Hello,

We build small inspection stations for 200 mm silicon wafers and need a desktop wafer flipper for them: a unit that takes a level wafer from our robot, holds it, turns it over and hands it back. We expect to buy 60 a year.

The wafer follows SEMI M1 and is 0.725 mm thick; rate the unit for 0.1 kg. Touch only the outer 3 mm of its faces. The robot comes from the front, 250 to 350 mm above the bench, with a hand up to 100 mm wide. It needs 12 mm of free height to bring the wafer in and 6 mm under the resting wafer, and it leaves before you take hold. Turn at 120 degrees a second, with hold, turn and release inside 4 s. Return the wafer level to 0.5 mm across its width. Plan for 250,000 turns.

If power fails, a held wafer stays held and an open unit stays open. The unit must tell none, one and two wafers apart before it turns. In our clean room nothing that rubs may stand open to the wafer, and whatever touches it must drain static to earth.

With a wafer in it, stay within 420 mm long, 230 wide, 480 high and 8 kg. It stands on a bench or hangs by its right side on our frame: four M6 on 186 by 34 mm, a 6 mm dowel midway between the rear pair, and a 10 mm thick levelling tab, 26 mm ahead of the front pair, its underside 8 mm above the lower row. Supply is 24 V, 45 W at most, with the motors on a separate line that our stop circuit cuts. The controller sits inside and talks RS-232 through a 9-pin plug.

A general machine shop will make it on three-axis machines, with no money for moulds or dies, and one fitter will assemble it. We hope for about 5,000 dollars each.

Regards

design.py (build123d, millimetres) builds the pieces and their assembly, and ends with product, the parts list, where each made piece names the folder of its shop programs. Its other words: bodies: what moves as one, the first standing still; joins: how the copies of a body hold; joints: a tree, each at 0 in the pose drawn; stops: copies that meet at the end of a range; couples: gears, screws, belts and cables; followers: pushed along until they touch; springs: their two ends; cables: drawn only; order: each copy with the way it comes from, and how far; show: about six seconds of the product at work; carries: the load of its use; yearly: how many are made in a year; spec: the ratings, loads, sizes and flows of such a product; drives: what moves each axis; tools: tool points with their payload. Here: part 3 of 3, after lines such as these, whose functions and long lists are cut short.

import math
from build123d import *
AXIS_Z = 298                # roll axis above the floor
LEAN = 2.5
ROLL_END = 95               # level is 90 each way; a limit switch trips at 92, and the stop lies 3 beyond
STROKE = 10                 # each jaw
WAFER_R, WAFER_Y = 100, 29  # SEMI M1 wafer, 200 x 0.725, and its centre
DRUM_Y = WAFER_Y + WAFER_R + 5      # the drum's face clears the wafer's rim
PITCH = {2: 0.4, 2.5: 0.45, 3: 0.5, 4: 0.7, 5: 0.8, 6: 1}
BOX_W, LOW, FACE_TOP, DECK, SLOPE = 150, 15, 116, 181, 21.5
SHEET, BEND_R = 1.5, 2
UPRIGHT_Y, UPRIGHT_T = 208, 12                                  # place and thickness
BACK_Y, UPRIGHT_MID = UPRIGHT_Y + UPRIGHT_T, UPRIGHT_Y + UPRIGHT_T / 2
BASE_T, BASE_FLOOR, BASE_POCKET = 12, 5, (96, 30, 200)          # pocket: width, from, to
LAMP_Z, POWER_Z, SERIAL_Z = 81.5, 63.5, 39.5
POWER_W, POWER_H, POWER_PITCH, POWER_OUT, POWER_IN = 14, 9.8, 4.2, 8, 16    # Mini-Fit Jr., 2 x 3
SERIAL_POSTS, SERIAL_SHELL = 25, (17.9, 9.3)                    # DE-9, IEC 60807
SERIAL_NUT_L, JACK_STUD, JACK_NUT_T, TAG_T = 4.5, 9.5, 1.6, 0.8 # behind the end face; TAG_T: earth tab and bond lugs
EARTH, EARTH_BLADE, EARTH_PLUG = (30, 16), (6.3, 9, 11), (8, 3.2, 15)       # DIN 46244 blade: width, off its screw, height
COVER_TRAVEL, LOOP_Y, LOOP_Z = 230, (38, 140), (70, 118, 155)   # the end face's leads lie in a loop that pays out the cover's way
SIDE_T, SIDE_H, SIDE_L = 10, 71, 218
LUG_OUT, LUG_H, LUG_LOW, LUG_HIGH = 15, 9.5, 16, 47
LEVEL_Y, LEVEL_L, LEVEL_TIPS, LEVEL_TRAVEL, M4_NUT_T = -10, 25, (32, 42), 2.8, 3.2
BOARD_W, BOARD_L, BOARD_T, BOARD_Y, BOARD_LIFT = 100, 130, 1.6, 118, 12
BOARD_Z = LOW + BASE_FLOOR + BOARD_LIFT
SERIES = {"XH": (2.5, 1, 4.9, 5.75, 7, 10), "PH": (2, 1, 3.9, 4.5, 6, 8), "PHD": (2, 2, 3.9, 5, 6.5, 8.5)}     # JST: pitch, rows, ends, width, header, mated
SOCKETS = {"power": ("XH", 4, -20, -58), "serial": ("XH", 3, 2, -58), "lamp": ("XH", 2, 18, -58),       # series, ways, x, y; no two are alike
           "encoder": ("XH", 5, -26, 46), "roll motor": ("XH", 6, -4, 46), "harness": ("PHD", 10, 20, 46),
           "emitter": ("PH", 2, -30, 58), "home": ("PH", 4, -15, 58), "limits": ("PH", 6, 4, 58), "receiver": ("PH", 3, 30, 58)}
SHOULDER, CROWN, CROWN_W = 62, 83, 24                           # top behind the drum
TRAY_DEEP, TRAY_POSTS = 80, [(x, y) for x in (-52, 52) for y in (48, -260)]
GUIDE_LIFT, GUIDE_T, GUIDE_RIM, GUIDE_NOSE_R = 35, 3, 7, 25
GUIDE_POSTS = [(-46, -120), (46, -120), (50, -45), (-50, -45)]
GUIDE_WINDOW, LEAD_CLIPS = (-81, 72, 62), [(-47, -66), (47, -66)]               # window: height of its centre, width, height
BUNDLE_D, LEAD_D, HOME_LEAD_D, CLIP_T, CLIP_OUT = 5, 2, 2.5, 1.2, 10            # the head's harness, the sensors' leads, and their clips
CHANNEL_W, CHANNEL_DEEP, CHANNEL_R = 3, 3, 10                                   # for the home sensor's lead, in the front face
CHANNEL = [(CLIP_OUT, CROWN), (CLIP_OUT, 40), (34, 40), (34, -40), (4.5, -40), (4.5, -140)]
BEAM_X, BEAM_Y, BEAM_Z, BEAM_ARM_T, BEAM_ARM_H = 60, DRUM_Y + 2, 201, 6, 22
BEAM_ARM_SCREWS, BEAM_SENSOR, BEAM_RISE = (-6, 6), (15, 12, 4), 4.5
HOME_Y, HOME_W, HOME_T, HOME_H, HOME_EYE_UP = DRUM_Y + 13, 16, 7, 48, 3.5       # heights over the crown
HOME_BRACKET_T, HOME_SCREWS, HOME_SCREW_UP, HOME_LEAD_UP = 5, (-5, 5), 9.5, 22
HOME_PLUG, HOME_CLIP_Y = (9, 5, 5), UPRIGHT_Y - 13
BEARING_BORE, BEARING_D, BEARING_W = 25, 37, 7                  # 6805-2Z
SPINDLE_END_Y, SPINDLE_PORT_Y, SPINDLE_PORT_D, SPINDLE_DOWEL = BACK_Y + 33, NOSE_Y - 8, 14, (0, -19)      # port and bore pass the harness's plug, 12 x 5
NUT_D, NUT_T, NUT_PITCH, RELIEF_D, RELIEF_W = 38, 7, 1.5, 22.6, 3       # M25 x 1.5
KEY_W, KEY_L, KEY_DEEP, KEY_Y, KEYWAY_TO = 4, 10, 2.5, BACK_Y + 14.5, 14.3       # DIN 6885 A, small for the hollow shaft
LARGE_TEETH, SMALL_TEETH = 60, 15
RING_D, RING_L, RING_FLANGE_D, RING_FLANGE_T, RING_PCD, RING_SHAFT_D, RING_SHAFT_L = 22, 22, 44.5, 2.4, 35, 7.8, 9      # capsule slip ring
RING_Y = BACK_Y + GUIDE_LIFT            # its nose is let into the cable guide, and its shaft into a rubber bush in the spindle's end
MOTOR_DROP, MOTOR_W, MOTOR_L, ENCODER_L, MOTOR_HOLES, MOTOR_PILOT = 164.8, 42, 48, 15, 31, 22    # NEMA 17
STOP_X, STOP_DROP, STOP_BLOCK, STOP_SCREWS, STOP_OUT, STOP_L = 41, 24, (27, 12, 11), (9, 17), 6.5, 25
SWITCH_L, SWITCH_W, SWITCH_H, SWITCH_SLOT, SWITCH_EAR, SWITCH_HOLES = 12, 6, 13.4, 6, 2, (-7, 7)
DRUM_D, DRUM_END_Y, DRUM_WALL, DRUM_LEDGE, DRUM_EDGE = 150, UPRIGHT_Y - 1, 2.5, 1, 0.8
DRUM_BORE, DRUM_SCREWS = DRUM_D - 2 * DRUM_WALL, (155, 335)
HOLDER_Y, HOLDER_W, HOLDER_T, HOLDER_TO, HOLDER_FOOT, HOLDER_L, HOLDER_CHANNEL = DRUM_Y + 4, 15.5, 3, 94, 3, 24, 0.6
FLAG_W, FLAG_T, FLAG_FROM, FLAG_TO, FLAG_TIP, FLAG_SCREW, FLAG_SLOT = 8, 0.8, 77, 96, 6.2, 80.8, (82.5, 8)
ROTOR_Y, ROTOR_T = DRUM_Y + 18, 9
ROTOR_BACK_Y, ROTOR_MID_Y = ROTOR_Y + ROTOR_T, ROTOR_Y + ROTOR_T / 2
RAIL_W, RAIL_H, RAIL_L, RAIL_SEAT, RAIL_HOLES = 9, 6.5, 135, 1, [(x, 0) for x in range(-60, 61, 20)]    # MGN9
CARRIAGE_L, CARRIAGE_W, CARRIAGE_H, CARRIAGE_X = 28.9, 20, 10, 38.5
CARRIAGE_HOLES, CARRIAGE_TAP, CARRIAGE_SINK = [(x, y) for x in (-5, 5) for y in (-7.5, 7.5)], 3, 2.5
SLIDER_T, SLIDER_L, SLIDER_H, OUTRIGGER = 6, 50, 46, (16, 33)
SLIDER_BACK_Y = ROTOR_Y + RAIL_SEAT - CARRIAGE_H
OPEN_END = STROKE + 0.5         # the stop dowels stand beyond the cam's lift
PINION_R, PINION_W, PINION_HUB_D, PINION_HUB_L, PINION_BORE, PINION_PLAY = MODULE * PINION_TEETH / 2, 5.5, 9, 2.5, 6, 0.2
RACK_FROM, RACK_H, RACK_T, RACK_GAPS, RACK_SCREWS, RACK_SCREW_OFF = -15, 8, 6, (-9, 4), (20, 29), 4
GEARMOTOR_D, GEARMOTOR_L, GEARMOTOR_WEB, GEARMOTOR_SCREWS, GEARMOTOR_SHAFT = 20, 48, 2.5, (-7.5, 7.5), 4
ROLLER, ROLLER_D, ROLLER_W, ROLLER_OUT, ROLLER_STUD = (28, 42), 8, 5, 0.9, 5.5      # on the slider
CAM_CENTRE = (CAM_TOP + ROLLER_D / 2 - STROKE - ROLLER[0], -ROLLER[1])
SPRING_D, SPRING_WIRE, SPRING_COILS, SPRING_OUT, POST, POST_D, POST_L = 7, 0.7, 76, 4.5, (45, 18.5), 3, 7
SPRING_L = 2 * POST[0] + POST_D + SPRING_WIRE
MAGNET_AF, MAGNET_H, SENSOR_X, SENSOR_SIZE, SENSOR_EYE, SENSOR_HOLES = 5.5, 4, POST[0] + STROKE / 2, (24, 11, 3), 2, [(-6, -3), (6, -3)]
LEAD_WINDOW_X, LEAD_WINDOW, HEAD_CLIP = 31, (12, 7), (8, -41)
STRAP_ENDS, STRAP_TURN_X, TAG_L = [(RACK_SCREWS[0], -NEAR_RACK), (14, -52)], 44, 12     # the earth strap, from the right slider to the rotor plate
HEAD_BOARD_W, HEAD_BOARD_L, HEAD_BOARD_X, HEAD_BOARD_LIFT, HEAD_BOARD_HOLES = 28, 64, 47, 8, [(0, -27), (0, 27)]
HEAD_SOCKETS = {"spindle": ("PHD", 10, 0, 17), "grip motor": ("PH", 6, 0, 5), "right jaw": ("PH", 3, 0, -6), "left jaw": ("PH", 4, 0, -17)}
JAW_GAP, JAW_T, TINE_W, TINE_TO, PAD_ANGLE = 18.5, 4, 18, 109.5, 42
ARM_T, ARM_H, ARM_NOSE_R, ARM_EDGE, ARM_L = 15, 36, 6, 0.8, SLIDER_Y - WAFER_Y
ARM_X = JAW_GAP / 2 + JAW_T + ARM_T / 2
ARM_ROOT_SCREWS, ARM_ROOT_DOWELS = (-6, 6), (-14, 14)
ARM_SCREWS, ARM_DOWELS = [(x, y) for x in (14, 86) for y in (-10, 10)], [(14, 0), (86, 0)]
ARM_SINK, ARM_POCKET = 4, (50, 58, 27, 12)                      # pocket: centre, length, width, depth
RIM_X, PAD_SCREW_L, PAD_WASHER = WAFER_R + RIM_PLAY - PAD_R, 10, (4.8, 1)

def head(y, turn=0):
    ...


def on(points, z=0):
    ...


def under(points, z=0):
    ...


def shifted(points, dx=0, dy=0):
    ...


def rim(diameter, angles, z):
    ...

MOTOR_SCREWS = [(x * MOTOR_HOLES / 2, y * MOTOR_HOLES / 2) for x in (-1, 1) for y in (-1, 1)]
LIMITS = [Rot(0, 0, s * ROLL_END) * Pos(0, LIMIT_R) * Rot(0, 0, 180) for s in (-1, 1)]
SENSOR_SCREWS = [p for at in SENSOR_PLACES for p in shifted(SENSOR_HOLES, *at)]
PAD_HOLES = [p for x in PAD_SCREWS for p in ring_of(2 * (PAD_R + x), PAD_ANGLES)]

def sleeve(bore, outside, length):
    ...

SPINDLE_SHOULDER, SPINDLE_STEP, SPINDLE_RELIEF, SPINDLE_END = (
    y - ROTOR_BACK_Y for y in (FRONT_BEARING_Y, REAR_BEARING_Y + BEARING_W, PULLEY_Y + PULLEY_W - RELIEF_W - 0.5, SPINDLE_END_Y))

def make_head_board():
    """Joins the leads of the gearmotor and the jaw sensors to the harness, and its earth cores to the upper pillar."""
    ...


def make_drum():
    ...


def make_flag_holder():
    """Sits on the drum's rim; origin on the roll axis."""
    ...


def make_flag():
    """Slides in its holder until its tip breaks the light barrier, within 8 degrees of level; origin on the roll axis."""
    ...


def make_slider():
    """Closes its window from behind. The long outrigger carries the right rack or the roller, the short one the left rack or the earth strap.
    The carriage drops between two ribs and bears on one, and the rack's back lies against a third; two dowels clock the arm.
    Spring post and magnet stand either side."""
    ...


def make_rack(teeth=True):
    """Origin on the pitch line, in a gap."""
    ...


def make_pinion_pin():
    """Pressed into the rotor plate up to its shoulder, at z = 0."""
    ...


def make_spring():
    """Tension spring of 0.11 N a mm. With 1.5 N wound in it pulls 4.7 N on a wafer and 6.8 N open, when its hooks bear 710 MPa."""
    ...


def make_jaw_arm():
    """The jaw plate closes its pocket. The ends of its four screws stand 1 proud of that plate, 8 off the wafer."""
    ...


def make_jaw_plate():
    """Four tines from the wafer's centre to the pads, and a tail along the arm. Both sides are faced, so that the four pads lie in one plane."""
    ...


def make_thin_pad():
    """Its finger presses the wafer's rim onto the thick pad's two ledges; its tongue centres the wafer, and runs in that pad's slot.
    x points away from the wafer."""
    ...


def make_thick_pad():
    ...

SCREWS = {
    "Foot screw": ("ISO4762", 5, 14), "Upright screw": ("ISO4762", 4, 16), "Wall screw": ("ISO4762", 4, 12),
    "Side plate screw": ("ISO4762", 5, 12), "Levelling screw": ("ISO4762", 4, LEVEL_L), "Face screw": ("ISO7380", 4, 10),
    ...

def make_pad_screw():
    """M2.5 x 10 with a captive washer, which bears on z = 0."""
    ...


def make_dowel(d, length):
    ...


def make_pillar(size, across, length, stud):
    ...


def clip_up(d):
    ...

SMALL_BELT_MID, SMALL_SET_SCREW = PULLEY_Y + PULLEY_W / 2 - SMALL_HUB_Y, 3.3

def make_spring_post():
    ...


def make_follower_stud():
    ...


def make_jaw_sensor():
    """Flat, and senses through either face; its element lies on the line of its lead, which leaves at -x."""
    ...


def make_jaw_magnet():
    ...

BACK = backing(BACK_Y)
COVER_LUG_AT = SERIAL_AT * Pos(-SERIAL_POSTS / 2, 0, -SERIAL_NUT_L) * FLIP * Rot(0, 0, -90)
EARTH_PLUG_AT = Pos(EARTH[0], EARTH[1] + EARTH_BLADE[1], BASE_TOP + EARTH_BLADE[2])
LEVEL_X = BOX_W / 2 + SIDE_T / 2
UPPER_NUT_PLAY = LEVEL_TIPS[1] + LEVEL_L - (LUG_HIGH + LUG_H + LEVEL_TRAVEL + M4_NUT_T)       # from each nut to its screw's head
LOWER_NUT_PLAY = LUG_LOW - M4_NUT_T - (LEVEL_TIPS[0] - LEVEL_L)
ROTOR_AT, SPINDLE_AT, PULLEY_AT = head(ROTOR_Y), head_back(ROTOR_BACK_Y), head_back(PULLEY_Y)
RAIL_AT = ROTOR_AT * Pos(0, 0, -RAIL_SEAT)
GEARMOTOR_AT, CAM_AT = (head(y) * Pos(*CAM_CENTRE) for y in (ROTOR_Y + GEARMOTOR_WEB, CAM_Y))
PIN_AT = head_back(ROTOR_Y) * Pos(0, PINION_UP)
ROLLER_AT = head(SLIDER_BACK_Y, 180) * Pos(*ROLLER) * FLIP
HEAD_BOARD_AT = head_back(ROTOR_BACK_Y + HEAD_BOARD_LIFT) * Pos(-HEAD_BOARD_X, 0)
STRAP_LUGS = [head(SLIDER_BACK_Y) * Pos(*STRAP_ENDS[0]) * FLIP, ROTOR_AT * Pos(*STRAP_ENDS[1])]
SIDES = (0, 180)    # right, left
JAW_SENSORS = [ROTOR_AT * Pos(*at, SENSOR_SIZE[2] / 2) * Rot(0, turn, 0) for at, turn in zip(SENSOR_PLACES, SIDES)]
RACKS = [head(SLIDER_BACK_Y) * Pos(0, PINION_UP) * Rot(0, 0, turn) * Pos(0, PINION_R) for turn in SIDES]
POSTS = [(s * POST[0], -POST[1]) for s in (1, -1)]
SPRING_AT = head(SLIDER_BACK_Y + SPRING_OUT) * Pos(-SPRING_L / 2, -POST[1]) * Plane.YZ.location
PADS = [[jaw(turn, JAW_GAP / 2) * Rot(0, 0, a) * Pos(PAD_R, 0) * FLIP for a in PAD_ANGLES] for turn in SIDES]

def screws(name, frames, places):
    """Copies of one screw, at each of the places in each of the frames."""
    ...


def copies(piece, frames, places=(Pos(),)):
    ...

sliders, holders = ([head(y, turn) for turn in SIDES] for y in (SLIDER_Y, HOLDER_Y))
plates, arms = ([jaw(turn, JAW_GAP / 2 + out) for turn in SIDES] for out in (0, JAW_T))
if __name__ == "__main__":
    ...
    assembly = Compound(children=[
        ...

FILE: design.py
        PIN_AT * make_pinion_pin(),  # Pinion pin-1
        *copies(make_pillar(3, 5.5, HEAD_BOARD_LIFT, BASE_FLOOR), HEAD_BOARD_AT, on(HEAD_BOARD_HOLES, -HEAD_BOARD_LIFT)),  # Head pillar
        HEAD_BOARD_AT * make_head_board(),  # Head board-1
        *screws("Head board screw", HEAD_BOARD_AT, on(HEAD_BOARD_HOLES, BOARD_T)),  # Head board screw
        *copies(make_jaw_sensor(), JAW_SENSORS),  # Jaw sensor
        *screws("Jaw sensor screw", ROTOR_AT, on(SENSOR_SCREWS, SENSOR_SIZE[2])),  # Jaw sensor screw
        head(DRUM_Y) * make_drum(),  # Drum-1
        *screws("Drum screw", head(ROTOR_MID_Y), rim(DRUM_D, DRUM_SCREWS, 0)),  # Drum screw
        *copies(make_flag_holder(), holders),  # Flag holder
        *screws("Holder screw", head(ROTOR_MID_Y), rim(DRUM_D + 2 * HOLDER_FOOT, SIDES, 0)),  # Holder screw
        *copies(make_flag(), holders, [Pos(0, 0, -HOLDER_CHANNEL)]),  # Flag
        *screws("Flag screw", holders, [Pos(FLAG_SCREW, 0, FLAG_T - HOLDER_CHANNEL)]),  # Flag screw

        *copies(make_slider(), sliders),  # Slider
        *screws("Carriage screw", sliders, on(shifted(CARRIAGE_HOLES, CARRIAGE_X), -CARRIAGE_SINK)),  # Carriage screw
        *copies(make_rack(), RACKS),  # Rack
        *screws("Rack screw", RACKS, under([(x, RACK_SCREW_OFF) for x in RACK_SCREWS], -RACK_T)),  # Rack screw
        *copies(make_jaw_magnet(), head(SLIDER_BACK_Y), under([(x, -y) for x, y in POSTS])),  # Jaw magnet
        *screws("Strap screw", STRAP_LUGS, [Pos(0, 0, TAG_T)]),  # Strap screw
        ROLLER_AT * make_follower_stud(),  # Follower stud-1
        ROLLER_AT * Pos(0, 0, ROLLER_OUT) * sleeve(6, ROLLER_D, ROLLER_W),  # Follower roller-1
        *copies(make_spring_post(), head(SLIDER_BACK_Y), under(POSTS)),  # Spring post
        SPRING_AT * make_spring(),  # Spring-1
        *copies(make_jaw_arm(), arms),  # Jaw arm
        *copies(make_dowel(3, 10), sliders, on([(ARM_X, y) for y in ARM_ROOT_DOWELS], -5)),  # Arm dowel
        *screws("Arm screw", sliders, under([(ARM_X, y) for y in ARM_ROOT_SCREWS], CARRIAGE_SINK - SLIDER_T)),  # Arm screw
        *copies(make_jaw_plate(), plates),  # Jaw plate
        *copies(make_dowel(3, 8), arms, on(ARM_DOWELS, -3)),  # Jaw dowel
        *screws("Jaw screw", arms, on(ARM_SCREWS, ARM_T - ARM_SINK)),  # Jaw screw
        *copies(make_thick_pad(), PADS[0]),  # Thick pad
        *copies(make_thin_pad(), PADS[1]),  # Thin pad
        *copies(make_pad_screw(), plates, on(PAD_HOLES, JAW_T)),  # Pad screw
    ])

# ================================================================ product
def made(material, finish, *names, **more):
    return {name: {"folder": name.lower().replace(" ", "_"), "material": material, "finish": finish, **more} for name in names}


def bought(name, finish, material, **more):
    return {"bought": name, "finish": finish, "material": material, **more}


def thread(male, d, start, end, pitch=None):
    return {"male": male, "d": d, "pitch": pitch or PITCH[d], "from": list(start), "to": list(end)}


def pillar(size, length, stud, finish="nickel", material="brass"):
    return bought(f"hexagon spacer M{size}x{length}, male and female", finish, material,
                  threads=[thread(True, size, (0, 0, 0), (0, 0, -stud)), thread(False, size, (0, 0, length), (0, 0, length - 2.5 * size))])


def named(name, first, last=None):
    """Copies 1 to first, or first to last."""
    return [f"{name}-{k}" for k in (range(first, last + 1) if last else range(1, first + 1))]


def point(place, *at):
    return [round(v, 3) for v in (place * Pos(*at)).position]


def way(place, *along):
    return [round(v, 5) for v in (place * Pos(*along)).position - place.position]


def put(copies, outward, travel=40, **more):
    return {"put": copies if isinstance(copies, list) else [copies], "from": list(outward), "travel": travel, **more}


def group(name, first, *steps):
    return {"group": name, "steps": [{"put": first if isinstance(first, list) else [first]}, *steps]}


FRONT, REAR, ABOVE, BELOW, RIGHT, LEFT = (0, -1, 0), (0, 1, 0), (0, 0, 1), (0, 0, -1), (1, 0, 0), (-1, 0, 0)
FORWARD = (0, 0, -1)                                            # in the head's (x, up, y)
OUT = [way(head(0, turn), 1, 0, 0) for turn in SIDES]           # the way each jaw opens
HEAD_UP, HEAD_DOWN = (way(head(0), 0, s, 0) for s in (1, -1))
ANODISED, POWDER = "#1d1b1c anodised", "#1a191a paint"
STEPPER = "stepper motor NEMA 17, 0.45 N m, 1.5 A, with 1000-line encoder"
GEARMOTOR = "geared DC motor 20 mm, 24 V 4 W, 125:1, 0.29 N m at 0.3 A, with encoder"
SLIP_RING = "capsule slip ring 22 mm with flange, 12 ways, 2 A, gold contacts, ball bearings, with leads"
GUIDE = "linear ball guide MGN9, rail 135 with two MGN9C carriages"
SERIAL = "D-sub plug DE-9, male, with 4-40 nuts"
FOLLOWER = "miniature cam follower, needle roller 8 x 5, hardened, M4 stud"
PLUGS = {("XH", 2): "Two-way plug", ("XH", 3): "Three-way plug", ("XH", 4): "Four-way plug", ("XH", 5): "Five-way plug", ("XH", 6): "Six-way plug",
         ("PH", 2): "Small two-way plug", ("PH", 3): "Small three-way plug", ("PH", 4): "Small four-way plug", ("PH", 6): "Small six-way plug",
         ("PHD", 10): "Harness plug"}
BOARD_PLUGS, HEAD_PLUGS = ([f"{PLUGS[row[:2]]}-{k}" for row in table.values()] for k, table in ((1, SOCKETS), (2, HEAD_SOCKETS)))


def turns(mm):
    return round(360 * mm / PITCH[4])


def levelling(name, base, outward, low, high, **more):
    return {"name": name, "type": "screw", "on": base, "moves": name, "at": [LEVEL_X, LEVEL_Y, sum(LEVEL_TIPS) / 2], "axis": outward,
            "pitch": PITCH[4], "range": [turns(low), turns(high)], **more}


def jaw_copies(k):
    """What moves with the right jaw (1) or the left (2)."""
    counts = {"Slider": 1, "Carriage": 1, "Carriage screw": 4, "Rack": 1, "Rack screw": 2, "Spring post": 1, "Jaw magnet": 1, "Jaw arm": 1,
              "Arm dowel": 2, "Arm screw": 2, "Jaw plate": 1, "Jaw dowel": 2, "Jaw screw": 4, "Pad screw": 8}
    own = {"Pad": named("Thick pad", 4), "Strap": ["Bond lug-2", "Strap screw-1"]} if k == 1 else {"Pad": named("Thin pad", 4), "Stud": ["Follower stud-1"]}
    return {**{name: named(name, (k - 1) * n + 1, k * n) for name, n in counts.items()}, **own}


def slider_steps(k):
    c = jaw_copies(k)
    own = [put(copy, REAR) for copy in c["Strap"]] if k == 1 else [put(["Follower stud-1", "Follower roller-1"], REAR)]
    return group(f"slider {k}", c["Jaw arm"], put(c["Arm dowel"], REAR), put(c["Slider"], REAR),
                 put(c["Arm screw"], REAR), put(c["Rack"], REAR), put(c["Rack screw"], REAR), put(c["Spring post"] + c["Jaw magnet"], REAR), *own)


def plate_steps(k):
    """The pads go onto their plate on the bench; the second plate goes in with the jaws pulled open."""
    c, inward = jaw_copies(k), OUT[2 - k]
    opened = {"aside": {copy: [STROKE * v for v in inward] for copy in sum(jaw_copies(1).values(), [])}} if k == 2 else {}
    return [group(f"plate {k}", c["Jaw plate"], put(c["Pad"], inward, 20), put(c["Pad screw"][:4], OUT[k - 1]), put(c["Pad screw"][4:], OUT[k - 1])),
            put(c["Jaw dowel"], inward, 8), {"put": [f"@plate {k}"], "path": [[3.5 * v for v in inward], [0, -200, 0]], **opened},
            put(c["Jaw screw"], OUT[k - 1])]


def lead(d, finish, *stations):
    """stations: (point, direction) on the frame, or (point, direction, "head") in the head's (x, up, y)."""
    through = []
    for at, along, *body in stations:
        if body:
            at, along = point(head(at[2]), at[0], at[1], 0), way(head(0), along[0], along[1], -along[2])
        through.append([body[0] if body else "frame", list(at), list(along)])
    return {"d": d, "finish": finish, "through": through}


def plug(name, off=0):
    series, _, x, y = SOCKETS[name]
    return (x + off, BOARD_Y + y, BOARD_Z + BOARD_T + SERIES[series][-1]), BELOW


def head_plug(name):
    series, _, x, up = HEAD_SOCKETS[name]
    return (HEAD_BOARD_X - x, up, ROTOR_BACK_Y + HEAD_BOARD_LIFT + BOARD_T + SERIES[series][-1]), FORWARD, "head"


def through_port(name, x, y, z, off=0, r=14):
    """From behind the upright at x, y, through the port at height z, down into a plug."""
    (px, py, pz), _ = plug(name, off)
    return [((x, y, z + r), BELOW), ((x + (px - x) / 4, y - r, z), FRONT), ((px, py + r, z), FRONT), plug(name, off)]


def bent(radius, *corners, body=()):
    """Stations along straight runs from corner to corner, with a bend of that radius at each."""
    corners = [Vector(c) for c in corners]
    runs = [(b - a).normalized() for a, b in zip(corners, corners[1:])]
    stations = [(corners[0], runs[0])]
    for corner, before, after in zip(corners[1:], runs, runs[1:]):
        back = radius * math.tan(math.radians(before.get_angle(after) / 2))
        stations += [(corner - before * back, before), (corner + after * back, after)]
    stations.append((corners[-1], runs[-1]))
    apart = [b for a, b in zip(stations, stations[1:]) if (b[0] - a[0]).length > 0.1]
    return [([round(v, 3) for v in at], [round(v, 5) for v in along], *body) for at, along in stations[:1] + apart]


def on_head(radius, *corners):
    return bent(radius, *corners, body=["head"])


def head_harness():
    """The slip ring's turning leads, in a braid: through the spindle and its port to the head board. They turn with the head, and never flex."""
    (x, up, y), port, over, behind = head_plug("spindle")[0], SPINDLE_PORT_Y - 1, 49, UPRIGHT_Y - 12
    return lead(BUNDLE_D, "black rubber", *on_head(16, (0, 0, RING_Y - RING_SHAFT_L), (0, 0, port), (0, over - 16, port))[:-1],
                ((19, over, port + 15), (1, 0, 0.6), "head"), ((x - 5, up + 17, behind + 1), (0.4, -1, 0), "head"), head_plug("spindle"))


def frame_harness():
    """The slip ring's fixed leads, in a braid: down the back of the cable guide, through its clip, and on to the controller."""
    x, z, y, r = -GUIDE_POSTS[0][0] - CLIP_OUT, AXIS_Z + GUIDE_POSTS[0][1], RING_Y + GUIDE_T + clip_up(BUNDLE_D), 17
    end = RING_Y + RING_L
    return lead(BUNDLE_D, "black rubber", *bent(r, (0, end, AXIS_Z), (0, end + r, AXIS_Z), (0, end + r, AXIS_Z - r)),
                ((x, y, z + 8), BELOW), ((x, y, z - 8), BELOW), *through_port("harness", x, y, 62, r=r + 2))


def jaw_sensor_lead(name, s, *way_on):
    """From the sensor's inner end through the rotor plate's window."""
    x, y, r = s * (SENSOR_X - SENSOR_SIZE[0] / 2), ROTOR_Y - SENSOR_SIZE[2] / 2, 8
    return lead(LEAD_D, "black rubber", *on_head(r, (x, POST[1], y), (x - s * r, POST[1], y), (x - s * r, POST[1], ROTOR_BACK_Y)), *way_on, head_plug(name))


def through_head_clip():
    x, up, y = HEAD_CLIP[0], HEAD_CLIP[1] + CLIP_OUT, ROTOR_BACK_Y + clip_up(LEAD_D)
    return [((-31, 8, y + 6), (0, -1, 0), "head"), ((-22, -21, y + 2), (1, -1, -0.1), "head"), *on_head(0, (x - 6, up, y), (x + 6, up, y)),
            ((29, up + 1, y + 14), (0.3, 0.1, 1), "head"), ((38, -23, ROTOR_BACK_Y + 27), (1, 0.8, 0), "head")]


def earth_strap():
    """Fine-stranded; it rolls in a U of nine diameters' radius or more as the jaw slides."""
    (start, end), out = (point(place, TAG_L, 0, 2 * TAG_T) for place in STRAP_LUGS), OUT[0]
    (_, upper), (_, lower) = STRAP_ENDS
    turn = point(head((SLIDER_BACK_Y + ROTOR_Y) / 2), STRAP_TURN_X, (upper + lower) / 2, 0)
    return {"d": 1, "finish": "green rubber", "through": [["right jaw", start, out], ["right jaw", turn, HEAD_DOWN], ["head", end, OUT[1]]]}


def limit_lead(s):
    x, y, z = point(BACK * LIMITS[s > 0], s * SWITCH_W / 2, 0, 9)
    cx, cy, cz = s * (LEAD_CLIPS[1][0] + CLIP_OUT), BACK_Y + clip_up(LEAD_D), AXIS_Z + LEAD_CLIPS[1][1]
    return lead(LEAD_D, "black rubber", ((x, y, z), BELOW), ((x, y + 8, z - 18), BELOW), ((cx, cy, cz + 6), BELOW), ((cx, cy, cz - 6), BELOW),
                ((s * 56, BACK_Y + 19, 150), BELOW), *through_port("limits", s * 44, BACK_Y + 17, 56, 3 * s, 12))


def barrier_lead(name, s):
    x, y = s * (BEAM_X - BEAM_ARM_T / 2 - 2), UPRIGHT_Y - 2
    return lead(LEAD_D, "grey rubber", ((x, BEAM_Y + 6, BEAM_Z + BEAM_RISE - BEAM_SENSOR[1] / 2), BELOW), ((x - s * 4, BEAM_Y + 22, DECK + 3), (-s * 0.3, 1, 0)),
                ((s * 42, UPRIGHT_Y - 18, DECK + 2), (-s * 0.3, 1, 0)), ((s * 24, y, DECK + 2), (-s, 0, 0)), ((s * 14, y, DECK + 2), (-s, 0, 0)),
                ((s * 6, y, DECK - 6), BELOW), ((s * 18, y - 6, DECK - 19), (s, -0.3, -0.6)), ((s * 30, y - 12, 140), BELOW), ((s * 26, y - 16, 100), BELOW), plug(name))


def home_lead():
    """From the sensor's plug through the clip on its bracket, down the upright's channel, and over the roll motor to the controller."""
    top, y, low = AXIS_Z + CROWN + HOME_BRACKET_T + clip_up(HOME_LEAD_D), UPRIGHT_Y + CHANNEL_DEEP / 2, DECK - 17
    channel, (px, py, _) = [(-x, y, AXIS_Z + up) for x, up in CHANNEL], plug("home")[0]
    run = [(-CLIP_OUT, HOME_CLIP_Y - 6, top), (-CLIP_OUT, y, top), *channel[1:-1], (channel[-1][0], y, low), (channel[-1][0], py + 8, low),
           (-28, py + 8, low), (-28, py + 8, 110)]
    return lead(HOME_LEAD_D, "black rubber", ((0, HOME_Y + HOME_T + HOME_PLUG[2], AXIS_Z + CROWN + HOME_LEAD_UP), REAR),
                *bent(CHANNEL_R, *run), plug("home"))


def panel_lead(d, colour, start, rise_y, end):
    """From the end face up, back under the slope and forward again to its plug: 330 long or more, of which the cover's way takes 290 at most."""
    (x, _, z), (px, py, _), (front, rear), (low, brow, high) = start, end, LOOP_Y, LOOP_Z
    return lead(d, f"{colour} rubber", *bent(max(4 * d, 10), start, (x, rise_y, z), (px, front, brow), (px, rear, high), (px, rear, low), (px, py, low), end))


def cover_bond():
    x, y, z = point(COVER_LUG_AT, TAG_L, 0, 2 * TAG_T)
    pin = POWER_Z - POWER_PITCH / 2
    return lead(1.2, "green rubber", *bent(5, (-POWER_PITCH, POWER_IN, pin), (-POWER_PITCH, POWER_IN + 6, pin), (x - 5, POWER_IN + 6, pin + 2), (x, y, pin + 2), (x, y, z)))


# Supply: 24 V 3 A from outside, on the power socket. Pin 1 feeds the logic rail (fuse F1, 0.5 A), whose converter gives 5 V 1 A for
# the controller, the RS-232 transceiver, encoders and sensors. Pin 3 feeds the motor rail (fuse F2, 3 A) through the host's stop circuit,
# which cuts both drives: shut jaws then keep their wafer by the spring, and open ones stay on the cam's dwell. Pins 2 and 5 are 0 V.
# Roll motor, 1.5 A a phase: DRV8825 driver, plug "roll motor"; its encoder: plug "encoder". Grip motor: DRV8871 bridge, which limits it to
# its rated 0.3 A and 0.29 N m (0.27 at the least). With the jaws level, friction and the spring's initial tension, the cam asks 0.10 N m,
# and 0.12 at the worst; it turns all round, so that no stroke ends in a stall.
# The gearmotor with its encoder and the two jaw sensors plug into the head board. Ten of the slip ring's twelve ways join that to plug "harness".
# Jaw sensors: 0.5 to 4.5 V, one analogue input each, read to 0.02 mm. Their readings for empty, one wafer and open are taught over the serial
# link with the drum shut, so nothing is trimmed by hand. They are taught in both level positions, because both jaws drop through the racks' play
# as the head turns over. The gap is 0 empty, 1.2 on one wafer, 1.95 on two, and 20 open. The controller rolls only while both signals lie in their
# band, the two jaws differ by no more than 0.3 beyond that taught play, and the gap is within 0.3 of "empty" or "one wafer". A broken core, a loose
# plug or a lost supply takes a signal out of its band (10k pull-ups); a stuck sensor or a lost magnet disagrees with the other: each is a fault.
# Home sensor, light barrier and the two limit switches, which share plug "limits": one input each. The lamp hangs on the 5 V rail.
# Earth: pin 6 goes to the tab on the base plate, and pin 4 to the lug behind the D plug, whose flange lies on a bare patch of the cover.
# From the base plate it runs through a board pillar, two ways of the slip ring and a head pillar to the rotor plate; by the strap to the right
# slider, by the spring to the left one; and over bare seats through arms and plates to the dissipative pads.
# There is no brake and no fan. For a new belt the cable guide is unscrewed and the harness unplugged: the belt passes over both.
MOTOR_Z, GEARMOTOR_LEAD_Y = AXIS_Z - MOTOR_DROP, ROTOR_Y + GEARMOTOR_WEB + GEARMOTOR_L - 4.5
CABLES = [
    panel_lead(4, "grey", (0, POWER_IN, POWER_Z + 1), 36, plug("power")[0]), panel_lead(3, "grey", (0, SHEET + 8, SERIAL_Z), 46, plug("serial")[0]),
    *[panel_lead(1.2, colour, (s * SERIES["XH"][0] / 2, SHEET + 5, LAMP_Z), 18, plug("lamp", s * SERIES["XH"][0] / 2)[0]) for colour, s in (("red", -1), ("black", 1))],
    panel_lead(1.8, "green", (POWER_PITCH, POWER_IN, POWER_Z - POWER_PITCH / 2), 30, point(EARTH_PLUG_AT, 0, 0, EARTH_PLUG[2] - 8)), cover_bond(),
    lead(4, "black rubber", ((0, BACK_Y - MOTOR_L + 6, MOTOR_Z - MOTOR_W / 2), BELOW), plug("roll motor")),
    lead(3, "black rubber", ((-8, BACK_Y - MOTOR_L - 8, MOTOR_Z - 18), BELOW), plug("encoder")),
    limit_lead(-1), limit_lead(1), barrier_lead("emitter", -1), barrier_lead("receiver", 1), home_lead(), frame_harness(), head_harness(),
    lead(3, "black rubber", ((CAM_CENTRE[0] + GEARMOTOR_D / 2 - 1, CAM_CENTRE[1], GEARMOTOR_LEAD_Y), (1, 0, 0), "head"),
         ((28, -26, GEARMOTOR_LEAD_Y), (1, 1, 0), "head"), ((44, -5, GEARMOTOR_LEAD_Y - 3), (0.5, 1, -0.4), "head"), head_plug("grip motor")),
    jaw_sensor_lead("right jaw", 1, ((30, 12, ROTOR_BACK_Y + 19), (0, -1, 1), "head"), ((38, -3, ROTOR_BACK_Y + 27), (1, -0.6, 0), "head")),
    jaw_sensor_lead("left jaw", -1, *through_head_clip()), earth_strap()]

product = {
    "name": "Wafer flipper for 200 mm wafers",
    "yearly": 60,
    "pieces": {
        **made("aluminium 6061-T6", ANODISED, "Base plate", "Right wall", "Left wall", "Upright", "Cable clamp", "Sensor arm",
               "Home bracket", "Bearing housing", "Rotor plate", "Drum", "Slider", "Jaw arm", "Jaw plate", "Motor plate", "Shield disc", "Cable guide"),
        **made("aluminium 6061-T6", ANODISED, "Side plate",
               threads=[thread(False, 4, (LEVEL_Y, z, SIDE_T / 2), (LEVEL_Y, z + LUG_H, SIDE_T / 2)) for z in (LUG_LOW, LUG_HIGH)]),
        **made("aluminium 6061-T6", ANODISED, "Stop block", threads=[thread(False, 4, *[(0, s * STOP_BLOCK[1] / 2, STOP_OUT) for s in (-1, 1)])]),
        **made("aluminium 6061-T6", "aluminium", "Large pulley"),
        **made("aluminium 5052-H32", POWDER, "Cover", "Rear cover"),
        **made("stainless steel 303", "stainless steel", "Spindle",
               threads=[thread(True, BEARING_BORE, (0, 0, SPINDLE_END), (0, 0, SPINDLE_RELIEF + RELIEF_W), NUT_PITCH)]),
        **made("stainless steel 303", "stainless steel", "Inner spacer", "Pulley spacer", "Stop lug", "Rack", "Cam", "Pinion pin"),
        **made("stainless steel 304", "stainless steel", "Bearing retainer", "Flag", "Spring"),
        **made("brass C360", "nickel", "Flag holder"), **made("brass C360", "brass", "Pinion"),
        **made("acetal (POM)", "#a9a7a5 plastic", "Thin pad", "Thick pad"),     # the static-dissipative grade, light grey, 1e9 ohm
        **made("FR4", "green plastic", "Controller board", "Head board"),
        **{name: {"bought": f"{norm} M{d}x{length}", "finish": "blackened steel" if name == "Flag screw" else "stainless steel"}
           for name, (norm, d, length) in SCREWS.items()},
        **{name: {"bought": part, "finish": "stainless steel"} for name, part in {
            "Levelling nut": "ISO4032 M4", "Stop nut": "ISO4032 M4", "Face washer": "ISO7089 M4", "Motor plate washer": "ISO7089 M4",
            "Clinch nut": "CLINCH M3", "Upright dowel": "ISO2338 4x16", "Stop dowel": "ISO2338 4x20",
            "Spindle dowel": "ISO2338 3x10", "Arm dowel": "ISO2338 3x10", "Jaw dowel": "ISO2338 3x8",
            "Bearing outer ring": "BEARING 6805", "Bearing inner ring": "BEARING 6805"}.items()},
        **{name: bought(f"JST {series} header with plug, {n} ways, {2 if series == 'PH' else 3} A", "white plastic", "PA6") for (series, n), name in PLUGS.items()},
        "Foot": bought("rubber foot 40 x 15 with steel washer inside", "black rubber", "rubber", grams=22),
        "Lamp": {"bought": "LED 5", "finish": "#12854f plastic"},
        "Power socket": bought("Mini-Fit Jr. panel socket, 6 ways, 9 A, with snap ears", "white plastic", "PA6", grams=4),

        "Serial plug": bought(SERIAL, "nickel", "steel", grams=6,
                              threads=[thread(False, 2.84, (s * SERIAL_POSTS / 2, 0, 0), (s * SERIAL_POSTS / 2, 0, -SERIAL_NUT_L), 0.635) for s in (-1, 1)]),
        "Serial insert": bought(SERIAL, "black plastic", "PBT-GF30"),
        "Serial pin": bought(SERIAL, "gold", "brass"),
        "Jack post": bought("D-sub jack screw 4-40", "nickel", "brass", threads=[thread(True, 2.84, (0, 0, 0), (0, 0, -JACK_STUD), 0.635)]),
        "Jack nut": bought("hexagon nut 4-40, small pattern", "nickel", "brass", threads=[thread(False, 2.84, (0, 0, 0), (0, 0, JACK_NUT_T), 0.635)]),
        "Board pillar": pillar(3, BOARD_LIFT, BASE_FLOOR), "Head pillar": pillar(3, HEAD_BOARD_LIFT, BASE_FLOOR),
        **{name: pillar(4, length, 6, "aluminium", "aluminium") for name, length in (("Guide pillar", GUIDE_LIFT), ("Cover pillar", TRAY_DEEP))},
        "Clamp washer": bought("large washer ISO 7093, M4, 12 x 1", "stainless steel", "stainless steel"),
        "Earth tab": bought("angled blade terminal 6.3 x 0.8 with M4 eye", "tin", "brass"),
        "Earth plug": bought("insulated push-on receptacle 6.3 x 0.8", "blue plastic", "PA6", grams=1),
        "Bond lug": bought("ring terminal M3", "tin", "copper"),
        **{name: bought(f"P-clip {d} mm, nylon", "white plastic", "PA6") for name, d in (("Cable clip", BUNDLE_D), ("Lead clip", LEAD_D), ("Home clip", HOME_LEAD_D))},
        "Pad screw": bought("button head screw M2.5x10 with captive washer", "stainless steel", "stainless steel",
                            threads=[thread(True, 2.5, (0, 0, 0), (0, 0, PAD_WASHER[1] - PAD_SCREW_L))]),
        "Slip ring": bought(SLIP_RING, "black plastic", "PC", grams=18),
        "Slip ring shaft": bought(SLIP_RING, "black plastic", "PC", grams=4),
        "Drive bush": bought("slit rubber bush for a 16 mm hole, bore 7.6", "black rubber", "rubber"),
        "Port bush": bought("slit rubber cord bush for a 14 mm hole", "black rubber", "rubber"),
        "Wave washer": bought("wave washer for a 37 mm bearing, free height 3.2, fitted 2, 58 N", "steel", "spring steel", grams=1),
        "Locknut": bought("slotted nut M25x1.5 with friction ring, self-locking, 38 x 7", "steel", "steel", threads=[thread(False, BEARING_BORE, (0, 0, 0), (0, 0, NUT_T), NUT_PITCH)]),
        "Key": bought(f"parallel key DIN 6885 A {KEY_W}x{KEY_W}x{KEY_L}", "steel", "steel"),
        "Roll motor": bought(STEPPER, "black paint", "steel", grams=390, threads=[thread(False, 3, (x, y, 0), (x, y, -5)) for x, y in MOTOR_SCREWS]),
        "Roll motor shaft": bought(STEPPER, "steel", "steel", grams=11),
        "Small pulley": bought("toothed pulley HTD 5M, 15 teeth, bore 5", "aluminium", "aluminium", grams=15,
                               threads=[thread(False, 3, (0, 8, SMALL_SET_SCREW), (0, 2.5, SMALL_SET_SCREW))]),
        "Belt": bought("toothed belt HTD 525-5M-9", "black rubber", "rubber", grams=17),
        "Grip motor": bought(GEARMOTOR, "steel", "steel", grams=53, threads=[thread(False, 2.5, (x, 0, 0), (x, 0, -4.5)) for x in GEARMOTOR_SCREWS]),
        "Grip motor shaft": bought(GEARMOTOR, "steel", "steel", grams=3),
        "Rail": bought(GUIDE, "stainless steel", "stainless steel", grams=51),
        "Carriage": bought(GUIDE, "stainless steel", "stainless steel", grams=16,
                           threads=[thread(False, 3, (x, y, CARRIAGE_H), (x, y, CARRIAGE_H - CARRIAGE_TAP)) for x, y in CARRIAGE_HOLES]),
        "Spring post": bought("spring post M3, grooved", "stainless steel", "stainless steel", threads=[thread(True, 3, (0, 0, 0), (0, 0, -5))]),
        "Follower stud": bought(FOLLOWER, "stainless steel", "stainless steel", grams=2, threads=[thread(True, 4, (0, 0, 0), (0, 0, -ROLLER_STUD))]),
        "Follower roller": bought(FOLLOWER, "stainless steel", "stainless steel", grams=1),
        "Limit switch": bought("slotted optical switch, 6 mm slot, 0.5 mm slit, 5 V 15 mA, with lead", "black plastic", "PBT-GF30", grams=3),
        "Jaw sensor": bought("linear Hall position sensor, flat, range 12 mm, repeats to 0.02 mm, 5 V 10 mA, 0.5 to 4.5 V, signals a broken core, with lead",
                             "black plastic", "PBT-GF30", grams=3),
        "Jaw magnet": bought("sensor magnet in a hexagon holder with M3 stud", "stainless steel", "stainless steel", threads=[thread(True, 3, (0, 0, 0), (0, 0, -5))]),
        "Barrier emitter": bought("light barrier emitter, flat, 0.5 mm slit, 5 V 15 mA, with lead", "#d9cdbb plastic", "PC", grams=3),
        "Barrier receiver": bought("light barrier receiver, flat, 0.5 mm slit, 5 V 15 mA, with lead", "#d9cdbb plastic", "PC", grams=3),
        "Home sensor": bought("reflective photo sensor, convergent beam, range 2 to 8 mm, 5 V 15 mA, with plug-in lead", "black plastic", "PBT-GF30", grams=10)},
    "bodies": {
        "frame": ["Base plate-1"],
        "head": ["Spindle-1", "Inner spacer-1", "Pulley spacer-1", "Key-1", "Large pulley-1", "Stop lug-1", "Locknut-1", "Drive bush-1", "Slip ring shaft-1",
                 "Spindle dowel-1", "Rotor plate-1", "Rail-1", "Grip motor-1", "Drum-1", "Spring-1", "Port bush-1", "Pinion pin-1", "Head board-1",
                 "Lead clip-3", "Clip screw-3", "Bond lug-3", "Strap screw-2", *HEAD_PLUGS,
                 *named("Rotor screw", 4), *named("Rail screw", 7), *named("Jaw sensor screw", 4),
                 *[c for name in ("Bearing inner ring", "Lug screw", "Stop dowel", "Gearmotor screw", "Jaw sensor", "Head pillar", "Head board screw",
                                  "Drum screw", "Flag holder", "Holder screw", "Flag", "Flag screw") for c in named(name, 2)]],
        "roll rotor": ["Roll motor shaft-1", "Small pulley-1", "Pulley set screw-1"],
        "cam": ["Grip motor shaft-1", "Cam-1", "Cam set screw-1"], "pinion": ["Pinion-1"], "roller": ["Follower roller-1"],
        "right jaw": sum(jaw_copies(1).values(), []), "left jaw": sum(jaw_copies(2).values(), []),
        "upper screw": ["Levelling screw-1"], "upper nut": ["Levelling nut-1"], "lower screw": ["Levelling screw-2"], "lower nut": ["Levelling nut-2"]},
    "joins": [
        *[[c, "Cover-1", "press"] for c in named("Clinch nut", 2)], ["Lamp-1", "Cover-1", "glue"], ["Power socket-1", "Cover-1", "snap"],
        ["Serial insert-1", "Serial plug-1", "crimp"], *[[c, "Serial insert-1", "press"] for c in named("Serial pin", 9)],
        *[[c, "Controller board-1", "solder"] for c in BOARD_PLUGS], *[[c, "Upright-1", "press"] for c in named("Upright dowel", 2)],
        *[[c, "Spindle-1", "press"] for c in named("Bearing inner ring", 2)],
        *[[c, "Spindle-1", "press"] for c in ("Spindle dowel-1", "Drive bush-1", "Port bush-1")],
        ["Slip ring shaft-1", "Drive bush-1", "press"], ["Earth plug-1", "Earth tab-1", "press"],
        *[[c, "Rotor plate-1", "press"] for c in (*named("Stop dowel", 2), "Pinion pin-1")], *[[c, "Head board-1", "solder"] for c in HEAD_PLUGS],
        *[[c, f"Jaw arm-{k}", "press"] for k in (1, 2) for c in jaw_copies(k)["Arm dowel"] + jaw_copies(k)["Jaw dowel"]]],
    "joints": [
        {"name": "roll", "type": "hinge", "on": "frame", "moves": "head", "at": [0, UPRIGHT_Y, AXIS_Z], "axis": REAR, "range": [-ROLL_END - LEAN, ROLL_END - LEAN]},
        {"name": "roll rotor", "type": "hinge", "on": "frame", "moves": "roll rotor", "at": [0, BACK_Y, MOTOR_Z], "axis": REAR},
        {"name": "grip", "type": "hinge", "on": "head", "moves": "cam", "at": point(GEARMOTOR_AT, 0, 0, 0), "axis": REAR},      # shut at 0, open at 180
        {"name": "left jaw", "type": "slide", "on": "head", "moves": "left jaw", "at": point(RAIL_AT, -CARRIAGE_X, 0, RAIL_H), "axis": OUT[1], "range": [0, OPEN_END]},
        {"name": "roller", "type": "hinge", "on": "left jaw", "moves": "roller", "at": point(ROLLER_AT, 0, 0, ROLLER_OUT), "axis": REAR},
        {"name": "pinion", "type": "hinge", "on": "head", "moves": "pinion", "at": point(PIN_AT, 0, 0, 0), "axis": REAR},
        {"name": "right jaw", "type": "slide", "on": "head", "moves": "right jaw", "at": point(RAIL_AT, CARRIAGE_X, 0, RAIL_H), "axis": OUT[0], "range": [0, OPEN_END]},
        # each nut locks its screw when it is run down onto the lug; the upper one stands backed off
        levelling("upper screw", "frame", ABOVE, -LEVEL_TRAVEL - UPPER_NUT_PLAY, LEVEL_L + 2, comes_out=True, after={"upper nut": turns(UPPER_NUT_PLAY)}),
        levelling("upper nut", "upper screw", ABOVE, -LEVEL_TRAVEL, UPPER_NUT_PLAY),
        levelling("lower screw", "frame", BELOW, -LOWER_NUT_PLAY, LEVEL_L + 2, comes_out=True, lifted=True, after={"lower nut": turns(LOWER_NUT_PLAY)}),
        levelling("lower nut", "lower screw", BELOW, 0, LOWER_NUT_PLAY)],
    "stops": [
        {"joint": "roll", "at": -ROLL_END - LEAN, "between": ["Stop lug-1", "Stop screw-1"]},
        {"joint": "roll", "at": ROLL_END - LEAN, "between": ["Stop lug-1", "Stop screw-2"]},
        {"joint": "left jaw", "at": 0, "between": ["Slider-2", "Slider-1"]}, {"joint": "left jaw", "at": OPEN_END, "between": ["Slider-2", "Stop dowel-2"]},
        {"joint": "upper nut", "at": turns(-LEVEL_TRAVEL), "between": ["Levelling nut-1", "Side plate-1"]},
        {"joint": "lower nut", "at": 0, "between": ["Levelling nut-2", "Side plate-1"]}],
    "couples": [
        {"follows": "roll rotor", "drive": "roll", "between": ["Small pulley-1", "Large pulley-1"], "belt": "Belt-1", "ratio": LARGE_TEETH / SMALL_TEETH},
        {"follows": "pinion", "drive": "left jaw", "ratio": math.degrees(1 / PINION_R), "between": ["Pinion-1", "Rack-2"]},
        {"follows": "right jaw", "drive": "pinion", "ratio": math.radians(PINION_R), "between": ["Rack-1", "Pinion-1"]}],
    "followers": [{"joint": "left jaw", "between": ["Follower roller-1", "Cam-1"], "toward": -1}],
    "springs": [{"copy": "Spring-1", "from": ["left jaw", point(SPRING_AT, 0, 0, 0)], "to": ["right jaw", point(SPRING_AT, 0, 0, SPRING_L)]}],
    "drives": [
        {"joint": "roll", "by": ["Roll motor-1", "Roll motor shaft-1"], "rated": 1.3, "peak": 1.7, "speed": 120, "brake": False},
        {"joint": "grip", "by": ["Grip motor-1", "Grip motor shaft-1"], "rated": 0.29, "peak": 0.29, "speed": 240, "brake": False}],
    "tools": [{"on": "Jaw plate-1", "at": [0, WAFER_Y, AXIS_Z], "payload_kg": 0.1}],
    "carries": [{"on": named("Thick pad", 4), "newtons": 1, "way": OUT[0]}],
    "cables": CABLES,
    "order": [
        {"put": ["Base plate-1"]}, put(named("Foot", 2), BELOW), put(named("Foot screw", 2), BELOW), put(named("Board pillar", 4), ABOVE),
        put("Earth tab-1", ABOVE), put("Earth screw-1", ABOVE),
        group("board", "Controller board-1", put(BOARD_PLUGS, ABOVE)), put("@board", ABOVE), put(named("Board screw", 4), ABOVE),
        group("upright", "Upright-1", put(named("Upright dowel", 2), BELOW)),
        put("@upright", ABOVE), put(named("Upright screw", 3), BELOW),
        put("Right wall-1", RIGHT), put(named("Wall screw", 6), RIGHT), put("Left wall-1", LEFT), put(named("Wall screw", 7, 12), LEFT),
        put("Side plate-1", RIGHT), put(named("Side plate screw", 3), RIGHT),
        group("upper screw", "Levelling screw-1", put("Levelling nut-1", BELOW)), put("@upper screw", ABOVE),
        group("lower screw", "Levelling screw-2", put("Levelling nut-2", ABOVE)), put("@lower screw", BELOW),
        # the cartridge is built upright on the bench; a sleeve presses each bearing on by its inner ring
        group("housing", "Bearing housing-1", put(["Bearing outer ring-1", "Bearing inner ring-1"], REAR, 60)),
        group("cartridge", "Spindle-1", put("Spindle dowel-1", FRONT), put("@housing", REAR, 90), put("Inner spacer-1", REAR, 80),
              put(["Bearing outer ring-2", "Bearing inner ring-2"], REAR, 50), put("Wave washer-1", REAR), put("Bearing retainer-1", REAR),
              put("Pulley spacer-1", REAR), put("Key-1", HEAD_UP, 30)),
        put("@cartridge", REAR, 80), put(named("Housing screw", 4), REAR),
        group("home", "Home bracket-1", put("Home sensor-1", FRONT), put(named("Home sensor screw", 2), FRONT)), put("@home", ABOVE),
        put(named("Home bracket screw", 2), ABOVE), put("Home clip-1", ABOVE), put("Home clip screw-1", ABOVE),
        # the home sensor's lead is laid in its channel, and the shield disc closes over it
        put("Shield disc-1", FRONT, 60), put(named("Shield screw", 4), FRONT),
        *[step for k in (1, 2) for step in (
            group(f"stop screw {k}", f"Stop screw-{k}", put(f"Stop nut-{k}", ABOVE)),
            group(f"stop {k}", f"Stop block-{k}", put(f"@stop screw {k}", BELOW)), put(f"@stop {k}", REAR))],
        put(named("Stop block screw", 4), REAR), put(named("Limit switch", 2), REAR), put(named("Switch screw", 4), REAR),
        group("pulley", "Large pulley-1", put("Stop lug-1", FRONT), put(named("Lug screw", 2), REAR)), put("@pulley", REAR),
        put("Locknut-1", REAR),
        group("roll motor", ["Roll motor-1", "Roll motor shaft-1"], put("Motor plate-1", REAR), put(named("Motor screw", 4), REAR),
              put("Small pulley-1", REAR), put("Pulley set screw-1", ABOVE), {"put": ["Belt-1"], "path": [[0, 0, -100], [0, 40, 0]]}),
        put("@roll motor", REAR, 80), put(named("Motor plate washer", 4), REAR), put(named("Motor plate screw", 4), REAR),
        put(named("Lead clip", 2), REAR), put(named("Clip screw", 2), REAR), put(named("Guide pillar", 4), REAR),
        put("Cable guide-1", REAR), put("Cable clip-1", REAR), put(named("Guide screw", 4), REAR),
        # the slip ring's turning leads are drawn through the spindle, and the slit bushes go round them; the ring centres itself before it is screwed
        put("Drive bush-1", REAR), put(["Slip ring-1", "Slip ring shaft-1"], REAR), put(named("Slip ring screw", 3), REAR), put("Port bush-1", HEAD_UP, 20),
        group("head board", "Head board-1", put(HEAD_PLUGS, REAR)),
        group("pinion", "Pinion pin-1", put("Pinion-1", REAR)),
        group("rotor", "Rotor plate-1", put(named("Stop dowel", 2), FRONT), put("@pinion", FRONT), put(["Rail-1", "Carriage-1", "Carriage-2"], FRONT),
              put([f"Rail screw-{k}" for k in (1, 3, 4, 5, 7)], FRONT),
              put(["Rail screw-2", "Rail screw-6"], FRONT, aside={f"Carriage-{k + 1}": [-22 * v for v in OUT[k]] for k in (0, 1)}),
              put(["Grip motor-1", "Grip motor shaft-1"], REAR), put(named("Gearmotor screw", 2), FRONT), put("Cam-1", FRONT), put("Cam set screw-1", OUT[1]),
              put(named("Jaw sensor", 2), FRONT), put(named("Jaw sensor screw", 4), FRONT), put("Lead clip-3", REAR), put("Clip screw-3", REAR),
              put(named("Head pillar", 2), REAR), put("@head board", REAR), put(named("Head board screw", 2), REAR)),
        put("@rotor", FRONT, 60), put(named("Rotor screw", 4), FRONT),
        # the two sliders, drawn together by their spring, go into mesh as a pair; each is screwed down with the rib toward its long outrigger
        # held against its carriage
        slider_steps(1), slider_steps(2), group("sliders", "@slider 1", put("@slider 2", OUT[1], 60), put("Spring-1", REAR, 20)),
        put("@sliders", FRONT), put(named("Carriage screw", 8), FRONT),
        put("Bond lug-3", FRONT), put("Strap screw-2", FRONT),
        group("receiver", "Sensor arm-1", put("Barrier receiver-1", LEFT), put(named("Barrier screw", 2), LEFT)), put("@receiver", RIGHT),
        group("emitter", "Sensor arm-2", put("Barrier emitter-1", RIGHT), put(named("Barrier screw", 3, 4), RIGHT)), put("@emitter", LEFT),
        put(named("Sensor arm screw", 4), REAR),
        # with the cover standing before the open box, its leads are plugged in; their loops roll up as it slides on, and its clamp closes
        # over the sensors' leads. For service the head is turned to 45 degrees, and the cover comes off the same way
        group("cover", "Cover-1", put(named("Clinch nut", 2), BELOW), put("Lamp-1", REAR), put("Power socket-1", FRONT),
              put(["Serial plug-1", "Serial insert-1", *named("Serial pin", 9)], REAR), put(named("Jack post", 2), FRONT),
              put("Bond lug-1", REAR), put("Jack nut-1", REAR), put("Cable clamp-1", ABOVE), put(named("Clamp foot screw", 2), ABOVE)),
        put("Earth plug-1", ABOVE), put("@cover", FRONT, COVER_TRAVEL), put(named("Face washer", 2), FRONT), put(named("Face screw", 2), FRONT),
        put(["Top screw-1", "Top screw-3"], way(Rot(SLOPE, 0, 0), 0, 0, 1)), put(["Top screw-2", "Top screw-4"], ABOVE),
        put("Clamp washer-1", FRONT), put("Clamp screw-1", FRONT),
        put("Drum-1", FRONT, 180), *[put(f"Drum screw-{k + 1}", way(head(0, angle), 1, 0, 0)) for k, angle in enumerate(DRUM_SCREWS)],
        *[step for k in (1, 2) for step in (
            group(f"flag {k}", f"Flag holder-{k}", put(f"Flag-{k}", FRONT), put(f"Flag screw-{k}", FRONT)),
            put(f"@flag {k}", OUT[k - 1]), put(f"Holder screw-{k}", OUT[k - 1]))],
        *plate_steps(1), *plate_steps(2),
        put(named("Cover pillar", 4), REAR), put("Rear cover-1", REAR, TRAY_DEEP + 15), put(named("Rear cover screw", 4), REAR)],
    "show": [
        {"move": {"roll": 90 - LEAN}, "seconds": 1}, {"move": {"grip": 180}, "seconds": 0.8}, {"move": {"grip": 0}, "seconds": 0.8},
        {"move": {"roll": -90 - LEAN}, "seconds": 1.8}, {"move": {"grip": 180}, "seconds": 0.8}, {"move": {"grip": 0}, "seconds": 0.8},
        {"move": {"roll": 0}, "seconds": 1}],
    "spec": {"grams": 6700,
             "volts": 24, "watts": 45, "mates": [["Side plate-1", "M6"]],
             "work": [{"drive": "grip", "by": "motor", "out": "left jaw", "travel": STROKE, "rated": 290}]}}
